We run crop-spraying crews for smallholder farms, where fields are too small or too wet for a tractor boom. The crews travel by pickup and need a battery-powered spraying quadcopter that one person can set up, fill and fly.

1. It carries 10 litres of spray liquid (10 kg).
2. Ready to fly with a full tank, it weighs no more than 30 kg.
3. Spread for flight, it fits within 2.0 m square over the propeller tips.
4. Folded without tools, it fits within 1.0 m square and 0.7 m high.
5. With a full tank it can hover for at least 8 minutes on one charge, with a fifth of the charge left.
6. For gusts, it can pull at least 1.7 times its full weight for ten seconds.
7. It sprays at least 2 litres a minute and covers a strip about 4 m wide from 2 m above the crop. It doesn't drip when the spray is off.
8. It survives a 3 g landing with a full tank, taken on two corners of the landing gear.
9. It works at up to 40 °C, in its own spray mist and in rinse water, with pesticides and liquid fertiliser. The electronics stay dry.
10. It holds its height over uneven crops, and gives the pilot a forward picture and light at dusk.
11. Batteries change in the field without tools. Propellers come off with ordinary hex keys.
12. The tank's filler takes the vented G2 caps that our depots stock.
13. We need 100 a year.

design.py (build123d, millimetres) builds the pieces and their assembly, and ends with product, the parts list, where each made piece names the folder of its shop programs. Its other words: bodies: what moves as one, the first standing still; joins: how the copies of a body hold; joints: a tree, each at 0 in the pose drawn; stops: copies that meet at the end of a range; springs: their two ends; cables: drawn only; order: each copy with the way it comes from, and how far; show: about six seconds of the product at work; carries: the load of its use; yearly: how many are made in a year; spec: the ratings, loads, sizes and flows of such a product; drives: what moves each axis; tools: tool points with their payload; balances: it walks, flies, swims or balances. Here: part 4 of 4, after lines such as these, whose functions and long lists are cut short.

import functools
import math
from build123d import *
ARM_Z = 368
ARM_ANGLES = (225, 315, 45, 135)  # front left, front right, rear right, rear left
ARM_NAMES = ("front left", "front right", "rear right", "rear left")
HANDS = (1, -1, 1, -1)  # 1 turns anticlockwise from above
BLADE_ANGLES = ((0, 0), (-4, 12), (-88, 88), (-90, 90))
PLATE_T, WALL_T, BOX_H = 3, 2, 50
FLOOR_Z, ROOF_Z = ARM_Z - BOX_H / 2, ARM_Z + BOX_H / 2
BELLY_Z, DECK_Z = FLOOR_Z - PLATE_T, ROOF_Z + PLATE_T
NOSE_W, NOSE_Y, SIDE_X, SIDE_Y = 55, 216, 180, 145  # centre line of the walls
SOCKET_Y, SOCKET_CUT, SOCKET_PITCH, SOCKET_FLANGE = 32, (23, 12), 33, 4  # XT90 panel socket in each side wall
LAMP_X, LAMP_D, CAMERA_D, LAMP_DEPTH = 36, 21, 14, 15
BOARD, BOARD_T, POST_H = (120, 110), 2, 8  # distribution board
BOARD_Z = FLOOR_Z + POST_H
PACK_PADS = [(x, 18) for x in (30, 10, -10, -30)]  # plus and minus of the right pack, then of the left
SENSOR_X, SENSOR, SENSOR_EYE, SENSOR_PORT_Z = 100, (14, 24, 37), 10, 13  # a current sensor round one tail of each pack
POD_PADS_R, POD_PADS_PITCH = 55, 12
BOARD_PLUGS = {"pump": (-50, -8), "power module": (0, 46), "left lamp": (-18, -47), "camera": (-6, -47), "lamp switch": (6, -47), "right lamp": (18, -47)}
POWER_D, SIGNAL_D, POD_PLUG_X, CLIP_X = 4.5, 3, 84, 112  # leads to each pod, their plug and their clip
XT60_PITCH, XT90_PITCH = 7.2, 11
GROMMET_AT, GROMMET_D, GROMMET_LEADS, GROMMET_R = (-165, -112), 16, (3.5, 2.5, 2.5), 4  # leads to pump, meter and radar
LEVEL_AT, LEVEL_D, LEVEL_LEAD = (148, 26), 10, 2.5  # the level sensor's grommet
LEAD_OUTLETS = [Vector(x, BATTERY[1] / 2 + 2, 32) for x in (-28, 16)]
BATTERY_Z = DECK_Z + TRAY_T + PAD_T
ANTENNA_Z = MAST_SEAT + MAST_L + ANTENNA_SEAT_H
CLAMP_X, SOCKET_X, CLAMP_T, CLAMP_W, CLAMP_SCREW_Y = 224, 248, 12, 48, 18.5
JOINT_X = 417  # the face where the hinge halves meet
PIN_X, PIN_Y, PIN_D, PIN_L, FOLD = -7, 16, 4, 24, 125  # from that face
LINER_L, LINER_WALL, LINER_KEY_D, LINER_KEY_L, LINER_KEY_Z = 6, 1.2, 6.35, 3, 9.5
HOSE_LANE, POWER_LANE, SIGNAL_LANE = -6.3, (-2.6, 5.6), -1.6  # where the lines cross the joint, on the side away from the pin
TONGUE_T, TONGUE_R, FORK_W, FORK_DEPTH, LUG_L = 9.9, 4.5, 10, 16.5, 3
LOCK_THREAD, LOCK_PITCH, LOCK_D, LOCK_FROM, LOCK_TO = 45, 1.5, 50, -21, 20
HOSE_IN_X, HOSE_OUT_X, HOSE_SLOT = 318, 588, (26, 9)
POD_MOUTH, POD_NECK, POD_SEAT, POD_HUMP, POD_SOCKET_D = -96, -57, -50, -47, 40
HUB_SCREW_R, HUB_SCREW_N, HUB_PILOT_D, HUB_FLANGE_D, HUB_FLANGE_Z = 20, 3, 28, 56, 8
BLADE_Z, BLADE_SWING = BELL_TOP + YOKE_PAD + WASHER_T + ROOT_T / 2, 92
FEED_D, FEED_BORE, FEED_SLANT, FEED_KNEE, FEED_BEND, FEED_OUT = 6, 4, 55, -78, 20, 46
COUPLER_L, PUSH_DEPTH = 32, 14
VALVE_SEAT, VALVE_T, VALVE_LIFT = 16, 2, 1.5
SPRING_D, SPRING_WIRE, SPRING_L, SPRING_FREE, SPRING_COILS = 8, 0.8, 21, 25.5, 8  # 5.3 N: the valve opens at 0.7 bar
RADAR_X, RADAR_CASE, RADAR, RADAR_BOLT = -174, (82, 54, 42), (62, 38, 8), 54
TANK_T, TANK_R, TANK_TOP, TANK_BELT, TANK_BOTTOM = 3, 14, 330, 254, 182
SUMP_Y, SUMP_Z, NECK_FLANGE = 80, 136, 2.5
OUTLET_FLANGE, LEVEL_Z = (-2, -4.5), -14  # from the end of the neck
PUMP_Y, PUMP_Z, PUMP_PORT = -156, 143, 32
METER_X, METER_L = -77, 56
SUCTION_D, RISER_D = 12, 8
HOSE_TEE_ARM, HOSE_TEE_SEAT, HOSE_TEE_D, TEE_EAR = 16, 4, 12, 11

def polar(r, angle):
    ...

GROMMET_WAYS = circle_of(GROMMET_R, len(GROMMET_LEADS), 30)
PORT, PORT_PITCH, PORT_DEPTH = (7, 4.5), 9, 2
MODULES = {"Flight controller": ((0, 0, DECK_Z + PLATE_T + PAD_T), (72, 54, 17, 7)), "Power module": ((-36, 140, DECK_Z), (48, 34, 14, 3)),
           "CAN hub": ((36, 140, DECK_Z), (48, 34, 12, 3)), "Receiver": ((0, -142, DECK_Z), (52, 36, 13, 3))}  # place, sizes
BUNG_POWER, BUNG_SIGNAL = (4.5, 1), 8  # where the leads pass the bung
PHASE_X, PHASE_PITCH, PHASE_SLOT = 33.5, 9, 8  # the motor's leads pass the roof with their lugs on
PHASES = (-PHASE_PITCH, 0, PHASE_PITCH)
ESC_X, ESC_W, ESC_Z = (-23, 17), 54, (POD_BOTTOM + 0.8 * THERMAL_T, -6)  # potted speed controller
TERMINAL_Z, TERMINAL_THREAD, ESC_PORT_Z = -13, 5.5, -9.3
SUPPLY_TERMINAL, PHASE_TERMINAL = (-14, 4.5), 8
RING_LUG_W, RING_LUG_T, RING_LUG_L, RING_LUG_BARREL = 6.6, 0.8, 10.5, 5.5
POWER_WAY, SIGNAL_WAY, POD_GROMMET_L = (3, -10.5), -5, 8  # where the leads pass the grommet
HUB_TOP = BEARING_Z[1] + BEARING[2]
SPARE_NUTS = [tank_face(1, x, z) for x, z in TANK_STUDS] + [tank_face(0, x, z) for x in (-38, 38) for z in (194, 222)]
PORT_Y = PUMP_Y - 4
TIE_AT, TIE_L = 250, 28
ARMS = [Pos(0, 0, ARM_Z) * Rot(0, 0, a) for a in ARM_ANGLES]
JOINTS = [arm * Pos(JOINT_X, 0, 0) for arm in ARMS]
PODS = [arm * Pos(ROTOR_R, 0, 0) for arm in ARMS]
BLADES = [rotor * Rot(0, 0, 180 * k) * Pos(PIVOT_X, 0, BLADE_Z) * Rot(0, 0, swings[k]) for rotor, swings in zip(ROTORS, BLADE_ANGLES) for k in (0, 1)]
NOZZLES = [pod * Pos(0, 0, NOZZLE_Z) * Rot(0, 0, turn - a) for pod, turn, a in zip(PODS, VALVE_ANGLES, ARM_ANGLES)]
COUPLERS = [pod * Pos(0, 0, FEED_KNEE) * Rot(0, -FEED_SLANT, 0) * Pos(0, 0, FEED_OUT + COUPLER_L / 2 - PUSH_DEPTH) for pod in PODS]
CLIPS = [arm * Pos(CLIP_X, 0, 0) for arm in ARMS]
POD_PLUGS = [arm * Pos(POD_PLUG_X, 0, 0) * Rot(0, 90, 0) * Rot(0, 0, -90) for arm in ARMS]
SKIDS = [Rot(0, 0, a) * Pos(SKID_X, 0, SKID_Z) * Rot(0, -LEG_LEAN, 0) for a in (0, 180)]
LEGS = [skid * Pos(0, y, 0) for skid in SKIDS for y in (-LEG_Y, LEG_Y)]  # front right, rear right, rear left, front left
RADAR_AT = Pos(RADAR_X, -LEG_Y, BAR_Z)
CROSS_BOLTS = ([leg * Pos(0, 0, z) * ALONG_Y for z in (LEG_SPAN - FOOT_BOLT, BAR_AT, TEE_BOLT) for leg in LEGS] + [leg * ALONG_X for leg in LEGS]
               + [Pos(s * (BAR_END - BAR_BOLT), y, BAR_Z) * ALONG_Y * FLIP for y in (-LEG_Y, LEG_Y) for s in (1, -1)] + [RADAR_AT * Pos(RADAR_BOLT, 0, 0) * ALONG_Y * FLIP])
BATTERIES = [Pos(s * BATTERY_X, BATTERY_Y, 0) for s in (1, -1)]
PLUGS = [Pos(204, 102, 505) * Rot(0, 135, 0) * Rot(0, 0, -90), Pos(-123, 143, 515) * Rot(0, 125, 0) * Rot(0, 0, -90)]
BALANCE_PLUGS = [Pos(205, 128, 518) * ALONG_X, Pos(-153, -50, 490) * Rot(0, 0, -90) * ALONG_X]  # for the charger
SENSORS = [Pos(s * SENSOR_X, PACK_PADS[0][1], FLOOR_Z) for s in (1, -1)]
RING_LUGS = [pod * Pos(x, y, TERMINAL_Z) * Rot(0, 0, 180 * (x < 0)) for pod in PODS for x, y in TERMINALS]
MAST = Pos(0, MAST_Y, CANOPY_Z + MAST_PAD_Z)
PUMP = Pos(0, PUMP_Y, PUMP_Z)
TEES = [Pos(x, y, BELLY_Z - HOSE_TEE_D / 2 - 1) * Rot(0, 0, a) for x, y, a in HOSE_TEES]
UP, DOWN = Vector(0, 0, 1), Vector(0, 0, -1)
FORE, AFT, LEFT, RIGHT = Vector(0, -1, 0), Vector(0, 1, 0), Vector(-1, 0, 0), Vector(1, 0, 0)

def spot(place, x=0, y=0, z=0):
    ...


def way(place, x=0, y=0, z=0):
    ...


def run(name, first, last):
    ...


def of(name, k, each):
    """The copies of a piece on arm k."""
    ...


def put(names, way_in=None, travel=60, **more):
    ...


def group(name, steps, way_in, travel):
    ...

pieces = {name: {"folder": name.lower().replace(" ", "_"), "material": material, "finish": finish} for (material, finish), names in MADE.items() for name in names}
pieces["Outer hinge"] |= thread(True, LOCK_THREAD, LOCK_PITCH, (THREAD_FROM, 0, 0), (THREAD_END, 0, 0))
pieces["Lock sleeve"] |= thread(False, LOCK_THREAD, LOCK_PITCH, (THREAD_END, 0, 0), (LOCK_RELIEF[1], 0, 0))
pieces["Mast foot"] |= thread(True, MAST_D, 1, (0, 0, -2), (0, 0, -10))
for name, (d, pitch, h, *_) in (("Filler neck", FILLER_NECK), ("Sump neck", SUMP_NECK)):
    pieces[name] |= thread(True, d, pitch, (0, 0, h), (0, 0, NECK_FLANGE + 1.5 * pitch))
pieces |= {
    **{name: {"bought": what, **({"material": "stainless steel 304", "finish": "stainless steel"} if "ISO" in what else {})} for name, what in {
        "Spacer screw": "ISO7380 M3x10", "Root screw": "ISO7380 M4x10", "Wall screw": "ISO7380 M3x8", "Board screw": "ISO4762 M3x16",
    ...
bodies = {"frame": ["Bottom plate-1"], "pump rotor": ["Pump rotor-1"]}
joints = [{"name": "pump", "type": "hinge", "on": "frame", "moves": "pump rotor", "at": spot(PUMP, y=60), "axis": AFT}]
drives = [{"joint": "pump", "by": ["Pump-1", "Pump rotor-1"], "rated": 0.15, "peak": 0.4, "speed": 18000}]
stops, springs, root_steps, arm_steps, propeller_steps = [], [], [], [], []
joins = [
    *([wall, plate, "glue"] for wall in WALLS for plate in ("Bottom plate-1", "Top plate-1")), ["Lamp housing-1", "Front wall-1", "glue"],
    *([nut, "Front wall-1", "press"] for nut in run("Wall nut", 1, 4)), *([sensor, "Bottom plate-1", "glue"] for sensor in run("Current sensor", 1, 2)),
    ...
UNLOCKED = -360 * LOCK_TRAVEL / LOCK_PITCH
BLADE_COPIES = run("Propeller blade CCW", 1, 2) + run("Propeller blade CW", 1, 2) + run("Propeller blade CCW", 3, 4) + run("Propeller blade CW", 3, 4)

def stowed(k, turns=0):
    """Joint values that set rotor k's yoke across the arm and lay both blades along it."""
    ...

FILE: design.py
for k, name in enumerate(ARM_NAMES):
    def the(piece):
        return f"{piece}-{k + 1}"
    out, side, valve = way(ARMS[k], x=1), way(ARMS[k], y=1), way(NOZZLES[k], x=1)
    collars, collar_screws, liners = of("Pinch collar", k, 2), of("Collar screw", k, 2), of("Hinge liner", k, 2)
    root_rivets, stub_rivets, hinge_rivets = of("Root rivet", k, 2), of("Stub rivet", k, 2), of("Hinge rivet", k, 2)
    outer_rings, inner_rings, washers, blades = of("Bearing outer ring", k, 2), of("Bearing inner ring", k, 2), of("Blade washer", k, 4), BLADE_COPIES[2 * k:2 * k + 2]
    grommets, o_rings, lugs, lug_screws = of("Hose grommet", k, 2), of("Blade O-ring", k, 2), of("Ring lug", k, 5), of("Terminal screw", k, 5)
    bodies[f"{name} sleeve"] = [the("Lock sleeve")]
    bodies[f"{name} arm"] = [*map(the, ("Outer hinge", "Sleeve O-ring", "Outer tube", "Pod base", "Pod grommet", "Phase grommet", "Pod cover", "Thermal pad", "Speed controller", "Stator hub", "Stator", "Winding", "Rod mount", "Drop rod", "Feed hose",
                                        "Hose coupler", "Nozzle body", "Diaphragm rim", "Valve cap", "Valve spring", "Tip gasket", "Strainer", "Fan tip", "Nozzle cap", "Hose ferrule", "Nozzle screw", "Pod boot", "Socket rivet")),
                             collars[1], collar_screws[1], grommets[1], liners[1], *hinge_rivets, *outer_rings, *lugs, *lug_screws,
                             *of("Pod screw", k, 2), *of("Cover screw", k, 4), *of("Hub screw", k, 3), *of("Controller screw", k, 2), *of("Mount screw", k, 2)]
    bodies[f"{name} rotor"] = [*map(the, ("Bell", "Magnet ring", "Rotor shaft", "Shim", "Bearing spacer", "Retainer", "Retainer screw", "Yoke", "Yoke plate")),
                               *inner_rings, *washers, *o_rings, *of("Yoke screw", k, 4), *of("Pivot screw", k, 2), *of("Blade sleeve", k, 2)]
    bodies[f"{name} diaphragm"] = [the("Diaphragm")]
    joints += [
        {"name": f"{name} lock", "type": "screw", "on": "frame", "moves": f"{name} sleeve", "at": spot(JOINTS[k]), "axis": out, "pitch": LOCK_PITCH, "range": [UNLOCKED, 0], "comes_out": True},
        # The sleeve holds the arm straight; folded, it is held against its stop by the arm tie
        {"name": f"{name} fold", "type": "hinge", "on": "frame", "moves": f"{name} arm", "at": spot(JOINTS[k], PIN_X, PIN_Y), "axis": UP, "range": [0, FOLD],
         "after": {**stowed(k), f"{name} lock": UNLOCKED}, "holds_by": [the("Lock sleeve"), the("Inner hinge")]},
        {"name": f"{name} rotor", "type": "hinge", "on": f"{name} arm", "moves": f"{name} rotor", "at": spot(PODS[k], z=HUB_TOP / 2), "axis": UP * HANDS[k]},
        {"name": f"{name} valve", "type": "slide", "on": f"{name} arm", "moves": f"{name} diaphragm", "at": spot(NOZZLES[k], VALVE_SEAT), "axis": valve, "range": [0, VALVE_LIFT], "holds_by": "load"},
    ]
    for n, blade in enumerate(blades):
        swing = BLADE_ANGLES[k][n]
        bodies[f"{name} blade {n + 1}"] = [blade]
        joints.append({"name": f"{name} blade {n + 1}", "type": "hinge", "on": f"{name} rotor", "moves": f"{name} blade {n + 1}", "at": spot(BLADES[2 * k + n]), "axis": UP,
                       "range": [-BLADE_SWING - swing, BLADE_SWING - swing], "holds_by": [washers[2 * n + 1], blade]})
    drives.append({"joint": f"{name} rotor", "by": [the("Stator"), the("Magnet ring")], "rated": 3.5, "peak": 6, "speed": 23400})  # 37 and 63 A in the phases; hover with a full tank asks 2.8 N m
    stops += [{"joint": f"{name} fold", "at": at, "between": [the("Outer hinge"), the("Inner hinge")]} for at in (0, FOLD)]
    springs.append({"copy": the("Valve spring"), "from": [f"{name} arm", spot(NOZZLES[k], VALVE_SEAT + VALVE_T + SPRING_L)], "to": [f"{name} diaphragm", spot(NOZZLES[k], VALVE_SEAT + VALVE_T)]})
    joins += [
        *([the(a), the(b), "glue"] for a, b in (("Stub", "Root clamp"), ("Stub", "Root socket"), ("Stator", "Stator hub"), ("Magnet ring", "Bell"), ("Retainer screw", "Rotor shaft"),
                                                ("Root bung", "Stub"), ("Thermal pad", "Pod cover"), ("Drop rod", "Rod mount"))),
        *([the(a), the(b), "press"] for a, b in (("Hinge pin", "Inner hinge"), ("Pod plug", "Pod socket"), ("Pod grommet", "Pod base"), ("Phase grommet", "Pod base"),
                                                 ("Pod boot", "Pod base"), ("Rotor shaft", "Bell"), ("Feed hose", "Hose coupler"), ("Feed hose", "Nozzle body"))),
        [the("Cable clip"), "Bottom plate-1", "glue"], [grommets[0], the("Stub"), "glue"], [grommets[1], the("Outer tube"), "glue"],
        *([screw, the(piece), "glue"] for kind, count, piece in (("Pivot screw", 2, "Yoke"), ("Yoke screw", 4, "Bell"), ("Hub screw", 3, "Pod base")) for screw in of(kind, k, count)),
        [collars[0], the("Inner hinge"), "clamp"], [collars[1], the("Outer hinge"), "clamp"], [the("Pod base"), the("Outer tube"), "clamp"], [the("Nozzle body"), the("Drop rod"), "clamp"],
        [liners[0], the("Inner hinge"), "glue"], [liners[1], the("Outer hinge"), "glue"], [the("Hose ferrule"), the("Feed hose"), "crimp"], [the("Arm tie"), the("Root socket"), "tie"],
        [the("Nozzle cap"), the("Nozzle body"), "snap"],  # a quarter-turn bayonet with detents
        *([rivet, the("Stub"), "stake"] for rivet in root_rivets + stub_rivets), *([rivet, the("Outer tube"), "stake"] for rivet in [*hinge_rivets, the("Socket rivet")]),
        *([ring, the("Stator hub"), "glue"] for ring in outer_rings), [inner_rings[1], the("Rotor shaft"), "press"],
    ]

    def rivet(pair):
        return [put(pair[0], -side, 20), put(pair[1], side, 20)]
    # Both blocks are bonded on the stub while they stand on a surface plate, and are screwed down when the glue has set
    root_steps += group(f"{name} root", [put(the("Root socket")), put(the("Stub"), out, 90), put(the("Root bung"), -out, 20), put(the("Root clamp"), -out, 20),
                                         *rivet(root_rivets), put(grommets[0], DOWN, 15)], UP, 60)
    arm_steps += [
        put(the("Arm tie"), in_place="wound"), *([put(f"Strap hook-{k - 1}", out, 70)] if k > 1 else []),
        *group(f"{name} hinge", [put(the("Inner hinge")), put(liners[0], out, 30),
                                 *group(f"{name} outer half", [put(the("Outer hinge")), put(liners[1], -out, 25), put(the("Sleeve O-ring"), out)], out, 30),
                                 put(the("Hinge pin"), UP, 40), put(the("Lock sleeve"), -out, 95), put(collars[0], -out, 20), put(collars[1], out, 20)], out, 60),
        put(the("Outer tube"), out), put(collar_screws, side, 30), *rivet(stub_rivets), *rivet(hinge_rivets), put(grommets[1], DOWN, 15),
        *group(f"{name} pod", [
            put(the("Pod base")), put(the("Pod boot"), -out, 15),
            *group(f"{name} hub", [put(the("Stator hub")), put([outer_rings[1], inner_rings[1]], DOWN, 40), put(the("Bearing spacer"), DOWN, 40), put([outer_rings[0], inner_rings[0]], DOWN, 40)], UP, 30),
            put(of("Hub screw", k, 3), UP, 40), put([the("Stator"), the("Winding")], UP, 40), put(the("Phase grommet"), DOWN, 30), put(the("Shim"), UP, 20),
            *group(f"{name} bell", [put(the("Bell")), put(the("Rotor shaft"), UP), put(the("Magnet ring"), DOWN, 40)], UP, 45),
            put(the("Retainer"), DOWN, 30), put(the("Retainer screw"), DOWN, 40),
            put(the("Speed controller"), DOWN, 30), put(of("Controller screw", k, 2), DOWN, 30), put(lugs[:3], DOWN, 20), put(lug_screws[:3], DOWN, 20)], out, 90),
        put(of("Pod screw", k, 2), UP, 40), put(the("Socket rivet"), side, 20),
        # The arm's leads are drawn through from the box, lugs first, and screwed on while the dish is open
        put(the("Pod grommet"), path=[out * 11, DOWN * 30]), put(lugs[3:], DOWN, 20), put(lug_screws[3:], DOWN, 20),
        *group(f"{name} cover", [put(the("Pod cover")), put(the("Thermal pad"), UP, 20)], DOWN, 30), put(of("Cover screw", k, 4), DOWN, 20),
        # The hose is crimped on its barb and tried under pressure before rod and mount are slid over it
        *group(f"{name} nozzle", [
            put(the("Nozzle body")), put([the("Diaphragm rim"), the("Diaphragm")], valve, 30), put(the("Valve spring"), valve, 30), put(the("Valve cap"), valve, 30),
            *(put(the(piece), DOWN, 35) for piece in ("Tip gasket", "Strainer", "Fan tip")),
            put(the("Nozzle cap"), DOWN, 35, turn={"at": spot(NOZZLES[k]), "axis": UP, "angle": 90}), put(the("Feed hose"), UP, 20),
            put(the("Hose ferrule"), along=the("Feed hose")), {"group": f"{name} rod", "steps": [put(the("Rod mount")), put(the("Drop rod"), DOWN, 30)]}, put(f"@{name} rod", along=the("Feed hose")),
            put(the("Nozzle screw"), way(NOZZLES[k], y=1), 20), put(the("Hose coupler"), way(COUPLERS[k], z=1), 15)], DOWN, 20),
        *(put(screw, path=[DOWN * 20, side * s * 60]) for screw, s in zip(of("Mount screw", k, 2), (-1, 1))),
    ]
    propeller_steps += [put(the("Yoke"), UP, 20), put(of("Yoke screw", k, 4), UP, 30), put(washers[::2], UP, 20), put(of("Blade sleeve", k, 2), UP, 20), put(blades, UP, 40),
                        put(washers[1::2], UP, 20), put(o_rings, UP, 20), put(the("Yoke plate"), UP, 20), put(of("Pivot screw", k, 2), UP, 30)]

def cross_bolts(*numbers):
    return [step for n in numbers for step in (put(f"Cross bolt-{n}", way(CROSS_BOLTS[n - 1], z=1), 35), put(f"Cross nut-{n}", way(CROSS_BOLTS[n - 1], z=-1), 12))]


down_leg = [way(leg, z=-1) for leg in LEGS]
order = [
    put("Bottom plate-1"), put(run("Tee nut", 1, 3), UP, 10), put(run("Board nut", 1, 4), DOWN, 10),
    *root_steps, put(run("Spacer", 1, 8), UP), put(run("Root screw", 1, 16) + run("Spacer screw", 1, 8), DOWN, 20),
    put(run("Leg socket", 1, 4), DOWN, 20), put(run("Leg screw", 1, 8), UP), put(run("Cable clip", 1, 4), UP),
    put(["Riser tee-1", *run("Hose tee", 1, 2)], DOWN), put(run("Tee screw", 1, 3), DOWN),
    put(run("Damper bush", 1, 4), UP), put(run("Damper sleeve", 1, 4), UP), put(run("Damper ring", 1, 4), DOWN, 20),
    *group("tank", [
        put("Tank-1"), put("Filler neck-1", UP, 20), put("Sump neck-1", DOWN, 20), put(run("Tank nut", 1, 4), UP, 20), put(run("Tank nut", 5, 8), DOWN, 20),
        put(run("Accessory nut", 1, 4), SPARE_NUTS[0].z_dir, 20), put(run("Accessory nut", 5, 8), SPARE_NUTS[4].z_dir, 20),
        put("Outlet gasket-1", DOWN, 20), put(["Tank outlet-1", "Outlet nut-1"], DOWN, 40), put("Pump plate-1", DOWN, 40), put(run("Plate screw", 1, 4), DOWN, 20),
        put(run("Damper ring", 5, 8), DOWN, 20), put(["Pump-1", "Pump rotor-1", *run("Pump head screw", 1, 5)], DOWN), put(run("Damper bush", 5, 8), DOWN), put(run("Damper sleeve", 5, 8), DOWN, 70), put(run("Pump screw", 1, 4), DOWN, 70),
        put("Inlet hose-1", RIGHT, 30), put("Hose elbow-1", RIGHT, 30), put("Suction hose-1", in_place="threaded"), put("Meter hose-1", LEFT, 30), put("Flow meter-1", LEFT, 30)], DOWN, 100),
    put(run("Tank screw", 1, 4), UP),
    put(run("Leg", 3, 4), down_leg[2], 40),
    *group("front crossbar", [put("Front crossbar-1"), put("Radar clamp-1", LEFT, 150),
                              *group("radar", [put("Radar housing-1"), put("Radar-1", DOWN, 20)], LEFT, 120),
                              put("Crossbar tee-1", RIGHT, 30), put("Crossbar tee-4", LEFT, 30), *cross_bolts(17, 18, 21)], down_leg[2], 70),
    *group("rear crossbar", [put("Rear crossbar-1"), put("Crossbar tee-2", RIGHT, 30), put("Crossbar tee-3", LEFT, 30), *cross_bolts(19, 20)], down_leg[2], 70),
    put(run("Leg", 1, 2), down_leg[0], 330),
    *(step for n in (0, 1) for step in group(f"skid {n + 1}", [put(f"Skid-{n + 1}"), put(f"Skid tee-{2 * n + 2}", way(SKIDS[n], y=-1), 340), put(f"Skid tee-{2 * n + 1}", way(SKIDS[n], y=-1), 210),
                                                               put(f"Cushion-{2 * n + 1}", way(SKIDS[n], y=1), 180), put(f"Cushion-{2 * n + 2}", way(SKIDS[n], y=-1), 180)], down_leg[2 * n], 30)),
    *cross_bolts(*range(1, 17)), put("Hose wrap-1", in_place="wound"), put(["Grommet-1", "Sensor grommet-1"], UP),
    *arm_steps,
    *group("front wall", [put("Front wall-1"), put(run("Wall nut", 1, 4), AFT, 10), put("Lamp housing-1", FORE, 10), put(run("Wall screw", 1, 4), FORE, 30),
                          put(["Lamp-1", "Lamp-2", "Camera-1"], FORE, 25)], UP, 60),
    put(run("Side wall", 1, 2), UP), put(run("Slant wall", 1, 4), UP), put("Rear wall-1", UP),
    # The board comes from the bench with its tails and their sockets soldered on, and leaves through the hatch with them
    put(run("Board post", 1, 4), UP), put("Distribution board-1", UP), put(run("Board screw", 1, 4), UP), put(run("Pod socket", 1, 4), UP),
    *(step for n, outward in enumerate((RIGHT, LEFT)) for step in (put(f"Battery socket-{n + 1}", path=[outward * -12, UP * 50]), put(of("Wall screw", n + 2, 2), outward, 20))),
    put(run("Current sensor", 1, 2), UP), *(put(f"Pod plug-{k + 1}", path=[way(arm, x=8), UP * 40]) for k, arm in enumerate(ARMS)),
    *group("top plate", [put("Top plate-1"), put(run("Deck nut", 1, 20), DOWN, 10)], UP, 40), put(run("Root screw", 17, 32) + run("Spacer screw", 9, 16), UP, 20),
    put("Controller deck-1", UP, 20), put(run("Deck screw", 1, 4), UP, 20), put(["Controller pad-1", "Power module-1", "CAN hub-1", "Receiver-1", "Canopy gasket-1"], UP, 20), put("Flight controller-1", UP, 20),
    put(run("Rim spacer", 1, 8), UP, 20), put(run("Battery tray", 1, 2), UP, 20), put(run("Tray screw", 1, 8), UP, 20), put(run("Battery pad", 1, 2), UP, 20),
    put(run("Battery strap", 1, 2), in_place="threaded"),
    *group("canopy", [put("Canopy-1"), put("Mast foot-1", UP, 20), put("Mast nut-1", DOWN, 110), put("Mast-1", UP, 20), put("Antenna seat-1", UP, 20), put("Mast bush-1", UP, 110), put("Antenna-1", UP, 20)], UP, 40),
    put(run("Canopy screw", 1, 8), UP, 40), put("Fill screen-1", UP, 120), put("Cap gasket-1", UP), put("Filler cap-1", UP, 80),
    put(run("Battery", 1, 2), UP, 110), put(run("Battery plug", 1, 2) + run("Balance plug", 1, 2), UP, 30),
    *propeller_steps,
]


def lead(d, finish, corners, body="frame", beyond=()):
    """A cable or hose along straights and bends; beyond: the corners past the fold, on that body."""
    stations = [("frame" if beyond else body, Vector(p)) for p in corners] + [(body, Vector(p)) for p in beyond]
    spans = [b[1] - a[1] for a, b in zip(stations, stations[1:])]
    through = [[*stations[0], spans[0].normalized()]]
    for (on, p), before, after in zip(stations[1:], spans, spans[1:]):
        reach = 3.3 * d * math.tan(math.radians(before.get_angle(after)) / 2)
        through += [[on, p - before.normalized() * reach, before.normalized()]] * (reach > 0.2) + [[on, p + after.normalized() * reach, after.normalized()]]
    return {"d": d, "finish": finish, "through": [*through, [*stations[-1], spans[-1].normalized()]]}


def port(module, n, end, out=0):
    """Socket n from the middle, in a module's front (-1) or rear (1) end; out: so far before it."""
    (x, y, z), (w, length, h, ports) = MODULES[module]
    return Vector(x + n * PORT_PITCH, y + end * (length / 2 - PORT_DEPTH + out), z + h / 2)


def in_lug(place, out=0):
    return spot(place, RING_LUG_L + out, 0, -RING_LUG_BARREL / 2)


def on_board(place, up=0, aside=0):
    return Vector(place[0] + aside, place[1], BOARD_Z + BOARD_T + up)


def from_well(module, n, end):
    """Out of the nearest wiring well into a module's socket."""
    mouth = port(module, n, end, 30)
    return [mouth + (0, end * 16, ROOF_Z - 8 - mouth.Z), mouth, port(module, n, end)]


def across_hinge(arm, lane, beside):
    """Corners on each side of the fold: from a line's place in the tubes into its lane through the liners, and back."""
    inner, outer = JOINT_X - FORK_DEPTH - LINER_L / 2, JOINT_X + LINER_L / 2
    turn = ((0, lane), (8, lane), (28, [0.7 * (a + b) for a, b in zip(lane, beside)]), (48, beside))
    return [spot(arm, inner - x, *at) for x, at in turn[::-1]], [spot(arm, outer + x, *at) for x, at in turn]


# Supply rails
#   44.4 V: two 12S 8 Ah packs, charged as a pair; 8 AWG leads and XT90 plugs into the side sockets, in parallel on the distribution board.
#           A plug bears 90 A, and 120 A in bursts. It carries 40 A in hover with a full tank, 56 A with all four drives at their rating, and would carry 130 A flat out;
#           the flight controller reads a Hall sensor on each pack's tail, and holds it to 120 A (58 kg of thrust) and after ten seconds to 90 A (48 kg).
#           Each pack has its own protection; the rotors' feeds have no fuse, since one that opened in flight would drop the craft.
#   12 V:   converter on the distribution board, behind its own fuse, 0.6 A: two lamps through the board's switch, and the camera.
#   5 V:    power module, 3 A, behind its own fuse: flight controller, receiver, CAN hub, antenna, radar, flow meter, level sensor and current sensors.
# Loads
#   Each rotor: 12 AWG pair from the board by an XT60 plug, and a signal lead from the flight controller, through stub, hinge and tube to its 80 A speed controller;
#           three 12 AWG phases go on to the winding (29 A in hover, 63 A peak). All five heavy leads end in ring lugs on the controller.
#   Pump: four-core lead from its fused plug on the board; its speed signal and the lamp switch come from the flight controller.
#   Flow meter, level sensor and current sensors go to the flight controller, radar and antenna to the CAN hub, the camera's video to the receiver.
RED, BLACK, GREY, HOSE = "red rubber", "black rubber", "grey rubber", "black plastic"
# Each pack's black and red lead is 200 mm long; the longest way into a socket takes 181 with the plug's stroke
PACK_ARCHES = ((((0, 22, 0), (-9, 36, 73), (26, 25.5, 97)), ((0, 24, 0), (-27, 47, 80), (-2, 36.5, 111))),
               (((0, 22, 0), (-35, 85, 68), (6, 66.5, 93)), ((0, 24, 0), (-52, 92, 75), (-22, 77.5, 107))))
HOSE_BOW = ((0, 26, 0), (22, 46, -3), (28, 104, -6), (28, 132, -68))  # from the tee: 59 mm of slack for the 49 that a fold draws in
cables = []
for n, s in enumerate((1, -1)):
    outlet = spot(BATTERIES[n], 16, -2, BATTERY_Z) + LEAD_OUTLETS[0]
    arch = ((0, 12, 0), (0, 12, 55)) if n else ((0, 14, 0), (-14, 59, 56), (7, 59, 90))
    cables.append(lead(3, BLACK, [outlet, *(outlet + step for step in arch), spot(BALANCE_PLUGS[n])]))
    for m, colour in enumerate((BLACK, RED)):
        outlet, pin = spot(BATTERIES[n], z=BATTERY_Z) + LEAD_OUTLETS[m], XT90_PITCH * (0.5 - m)
        cables.append(lead(6, colour, [outlet, *(outlet + step for step in PACK_ARCHES[n][m]), spot(PLUGS[n], pin)]))
        pad = PACK_PADS[2 * n + 1 - m]
        near = abs(pad[0]) > 20
        tail = Vector(s * (SIDE_X + WALL_T / 2 - 18), SOCKET_Y + XT90_PITCH * (0.5 - near), ARM_Z)
        between = [spot(SENSORS[n], s * x, 0, BOX_H / 2) for x in (20, -20)] if near else [(s * (SENSOR_X - 20), tail.Y, ARM_Z), on_board(pad, 34) + (s * 30, 14, 0)]
        cables.append(lead(6, colour, [tail, tail - (s * 15, 0, 0), *between, on_board(pad, 26 if near else 34), on_board(pad)]))
    socket = spot(SENSORS[n], 0, SENSOR[1] / 2 - PORT_DEPTH, SENSOR_PORT_Z)
    cables.append(lead(2.5, GREY, [socket, socket + (0, 18, 0), socket + (0, 18, 31), (s * 60, 44, ROOF_Z - 6), (s * 36, 64, ROOF_Z - 14), *from_well("Flight controller", 2 * s, 1)]))

for k, name in enumerate(ARM_NAMES):
    arm, pod, outer = ARMS[k], PODS[k], f"{name} arm"
    sx, sy = (math.copysign(1, c) for c in polar(1, ARM_ANGLES[k]))
    for s, colour in ((1, RED), (-1, BLACK)):
        pad = spot(arm, POD_PADS_R, s * POD_PADS_PITCH / 2, BOARD_Z + BOARD_T - ARM_Z)
        y, z = s * POWER_WAY[0], POWER_WAY[1]
        slack = spot(arm, 163, s * 66, -12)  # 50 mm, for the 41 that a fold draws out
        pin = s * XT60_PITCH / 2
        cables.append(lead(POWER_D, colour, [pad, (pad.X, pad.Y, ARM_Z), spot(POD_PLUGS[k], -pin, 0, -8)]))
        beside = (s * BUNG_POWER[0], BUNG_POWER[1])
        inner, beyond = across_hinge(arm, (POWER_LANE[0], -s * POWER_LANE[1]), beside)
        lug = RING_LUGS[5 * k + 3 + (s < 0)]
        cables.append(lead(POWER_D, colour, [spot(POD_PLUGS[k], -pin, 0, 16), spot(CLIPS[k], 13, pin), slack, spot(arm, 205, *beside), *inner], outer,
                           [*beyond, spot(pod, -95, *beside), spot(pod, -62, y, z), spot(pod, POD_SEAT + POD_GROMMET_L + 4.8, y, z), in_lug(lug, 4.8), in_lug(lug)]))
    first = (3 * sx, sy)
    inner, beyond = across_hinge(arm, (SIGNAL_LANE, 0), (2, BUNG_SIGNAL))
    cables.append(lead(SIGNAL_D, GREY, [port("Flight controller", *first), port("Flight controller", *first, 28), (sx * 54, sy * 76, 384), spot(arm, 125, 0, 14), spot(arm, 163, 58, 14), spot(arm, 205, 0, BUNG_SIGNAL),
                                        spot(arm, SOCKET_X, 0, BUNG_SIGNAL), *inner], outer,
                       [*beyond, spot(pod, -95, 0, BUNG_SIGNAL), spot(pod, -62, 0, SIGNAL_WAY), spot(pod, -38, 0, SIGNAL_WAY), spot(pod, ESC_X[0] - 5, 0, ESC_PORT_Z), spot(pod, ESC_X[0] + PORT_DEPTH, 0, ESC_PORT_Z)]))
    for lug, y in zip(RING_LUGS[5 * k:], PHASES):
        cables.append(lead(POWER_D, BLACK, [in_lug(lug), in_lug(lug, PHASE_X - PHASE_TERMINAL - RING_LUG_L), spot(pod, PHASE_X, y, HUB_FLANGE_Z - 2.5)], outer))
    tee = spot(TEES[1 if sx < 0 else 2])
    bow = [tee + (sx * x, sy * y, z) for x, y, z in HOSE_BOW]
    inner, beyond = across_hinge(arm, (HOSE_LANE, 0), (0, -6))
    cables.append(lead(FEED_D, HOSE, [tee + (0, sy * HOSE_TEE_SEAT, 0), *bow, spot(arm, 250, 0, -36), spot(arm, HOSE_IN_X - 16, 0, -27), spot(arm, HOSE_IN_X + 16, 0, -6), *inner], outer,
                       [*beyond, spot(arm, HOSE_OUT_X - 16, 0, -6), spot(arm, HOSE_OUT_X + 15, 0, -27), spot(COUPLERS[k], z=COUPLER_L / 2 + 20), spot(COUPLERS[k], z=COUPLER_L / 2 - PUSH_DEPTH)]))

belly = spot(TEES[0]).Z
riser = [spot(LEGS[3], 0, 15, TIE_AT + up) for up in (-35, 30)]
cables += [
    lead(RISER_D, HOSE, [(METER_X - METER_L / 2 + PUSH_DEPTH, PORT_Y, PUMP_Z), (-140, PORT_Y, PUMP_Z), (-192, -122, 178), *riser, (-172, -176, belly - 8), spot(TEES[0], y=-34), spot(TEES[0], y=-HOSE_TEE_SEAT)]),
    lead(FEED_D, HOSE, [spot(TEES[0], -HOSE_TEE_SEAT), spot(TEES[0], -20), (-108, -140, BELLY_Z - 5), (-112, 0, BELLY_Z - 5), spot(TEES[1], -22), spot(TEES[1], -HOSE_TEE_SEAT)]),
    lead(FEED_D, HOSE, [spot(TEES[0], y=HOSE_TEE_SEAT), spot(TEES[0], y=22), (-55, -150, BELLY_Z - 5), (112, -150, BELLY_Z - 5), (112, 0, BELLY_Z - 5), spot(TEES[2], -22), spot(TEES[2], -HOSE_TEE_SEAT)]),
]


def through_grommet(n):
    """Up the front left leg and through the bottom plate."""
    x, y = (c + step for c, step in zip(GROMMET_AT, GROMMET_WAYS[n]))
    return [*(spot(LEGS[3], -7, 8 + 3 * n, TIE_AT + up) for up in (-30, 25)), (x, y, BELLY_Z - 16), (x, y, FLOOR_Z + 28 + 4 * n)]


lamp_back = -NOSE_Y - WALL_T / 2 - 2
cables += [
    lead(3.5, BLACK, [spot(PUMP, -22, 96), spot(PUMP, -60, 96, 20), (-150, -78, 226), (-176, -100, 250), *through_grommet(0)[2:], on_board(BOARD_PLUGS["pump"], 20), on_board(BOARD_PLUGS["pump"])]),
    lead(2.5, BLACK, [(METER_X + 5.5, PORT_Y, PUMP_Z - 20), (-120, PORT_Y + 4, PUMP_Z - 10), (-186, -116, 174), *through_grommet(1), (-50, -92, 374), *from_well("Flight controller", -2, -1)]),
    lead(2.5, BLACK, [spot(RADAR_AT, -RADAR[0] / 2 + 6, 0, -2 - RADAR_CASE[2] / 2), spot(RADAR_AT, -38, -6, -33), spot(RADAR_AT, -54, -22, -20), spot(LEGS[3], 0, 14, 100), *through_grommet(2),
                      (-70, -20, 380), (-20, 40, 380), *from_well("CAN hub", -1, -1)]),
    lead(LEVEL_LEAD, BLACK, [(20, SUMP_Y, SUMP_Z + LEVEL_Z), (75, SUMP_Y, SUMP_Z - 5), (150, 74, 156), spot(LEGS[1], -13, 0, 205), spot(LEGS[1], -8, -14, 270), (*LEVEL_AT, BELLY_Z - 10), (*LEVEL_AT, FLOOR_Z + 12),
                             (120, -5, FLOOR_Z + 12), (60, -35, 384), (36, -64, 379), *from_well("Flight controller", 2, -1)]),
    lead(3, RED, [on_board(BOARD_PLUGS["power module"]), on_board(BOARD_PLUGS["power module"], 18), (-30, 64, 370), (-45, 70, 372), *from_well("Power module", -1, -1)]),
    lead(3, GREY, [port("Power module", 1, -1), port("Power module", 1, -1, 20), port("Flight controller", -1, 1, 20), port("Flight controller", -1, 1)]),
    lead(3, RED, [port("Power module", 0, 1), port("Power module", 0, 1, 16), port("CAN hub", 0, 1, 16), port("CAN hub", 0, 1)]),
    lead(3, GREY, [port("CAN hub", 0, -1), port("CAN hub", 0, -1, 12), port("Flight controller", 0, 1, 40) + (0, 0, 8), port("Flight controller", 0, 1, 12), port("Flight controller", 0, 1)]),
    lead(3, GREY, [port("Receiver", 0, 1), port("Receiver", 0, 1, 20), port("Flight controller", 0, -1, 20), port("Flight controller", 0, -1)]),
    lead(3.5, BLACK, [spot(MAST, z=ANTENNA_Z), spot(MAST, z=-45), (0, -50, 440), (62, -50, 430), (62, 60, 408), port("CAN hub", 1, -1, 30), port("CAN hub", 1, -1)]),  # long enough to lay the canopy aside
    lead(2.5, GREY, [on_board(BOARD_PLUGS["lamp switch"]), on_board(BOARD_PLUGS["lamp switch"], 16), *from_well("Flight controller", 1, -1)]),
    lead(2, GREY, [(2, lamp_back, ARM_Z + 2), (2, -190, ARM_Z + 2), *from_well("Receiver", -1, 1)]),
    *(lead(2, colour, [on_board(BOARD_PLUGS[plug], 0, aside), on_board(BOARD_PLUGS[plug], 15, aside), (x + aside, -150, ARM_Z - 1), (x + aside, lamp_back, ARM_Z - 1)])
      for plug, x in (("left lamp", -LAMP_X), ("camera", 0), ("right lamp", LAMP_X)) for colour, aside in ((RED, -1.25), (BLACK, 1.25))),
]

SPREAD = {f"{name} blade {n + 1}": -BLADE_ANGLES[k][n] for k, name in enumerate(ARM_NAMES) for n in (0, 1) if BLADE_ANGLES[k][n]}
STOWED = {joint: value for k in range(4) for joint, value in stowed(k, 11).items()}

product = {
    "name": "Ten-litre crop-spraying quadcopter",
    "yearly": 100,
    "pieces": pieces, "bodies": bodies, "joins": joins, "joints": joints, "stops": stops, "springs": springs, "drives": drives, "cables": cables, "order": order,
    "balances": True,
    "tools": [{"on": "Tank-1", "at": (0, 0, TANK_BELT), "payload_kg": 10}],
    "carries": [{"on": ["Tank-1"], "newtons": 100}],
    "show": [{"move": SPREAD, "seconds": 0.7}, {"light": True, "seconds": 0.3},
             {"move": {f"{name} rotor": 360 for name in ARM_NAMES}, "seconds": 0.7, "steady": True},
             {"move": {"pump": 360, **{f"{name} rotor": 720 for name in ARM_NAMES}, **{f"{name} valve": VALVE_LIFT for name in ARM_NAMES}}, "seconds": 0.5, "steady": True},
             {"move": {"pump": 2880, **{f"{name} rotor": 3600 for name in ARM_NAMES}}, "seconds": 2.2, "steady": True},
             {"move": {**{f"{name} valve": 0 for name in ARM_NAMES}, **{joint: value for joint, value in STOWED.items() if "rotor" in joint}}, "seconds": 0.5},
             {"move": {**STOWED, **{f"{name} lock": UNLOCKED for name in ARM_NAMES}}, "seconds": 0.7},
             {"move": {f"{name} fold": FOLD for name in ARM_NAMES}, "seconds": 1}],
    "spec": {"grams": 15700,
             "volts": 44.4, "watts": 3100,
             "loads": [{"on": f"Pod base-{k + 1}", "newtons": 150, "way": UP, "at": spot(PODS[k])} for k in range(4)],
             "flows": [{"of": "water", "bar": 3.5, "in": spot(COUPLERS[k]), "out": spot(NOZZLES[k], z=-44), "open": {f"{name} valve": VALVE_LIFT}, "shut": {f"{name} valve": 0}, "bore": 1}
                       for k, name in enumerate(ARM_NAMES)]
             + [{"of": "water", "in": (0, SUMP_Y, SUMP_Z - 5), "out": (METER_X, PORT_Y, PUMP_Z), "bore": 5}]},
}
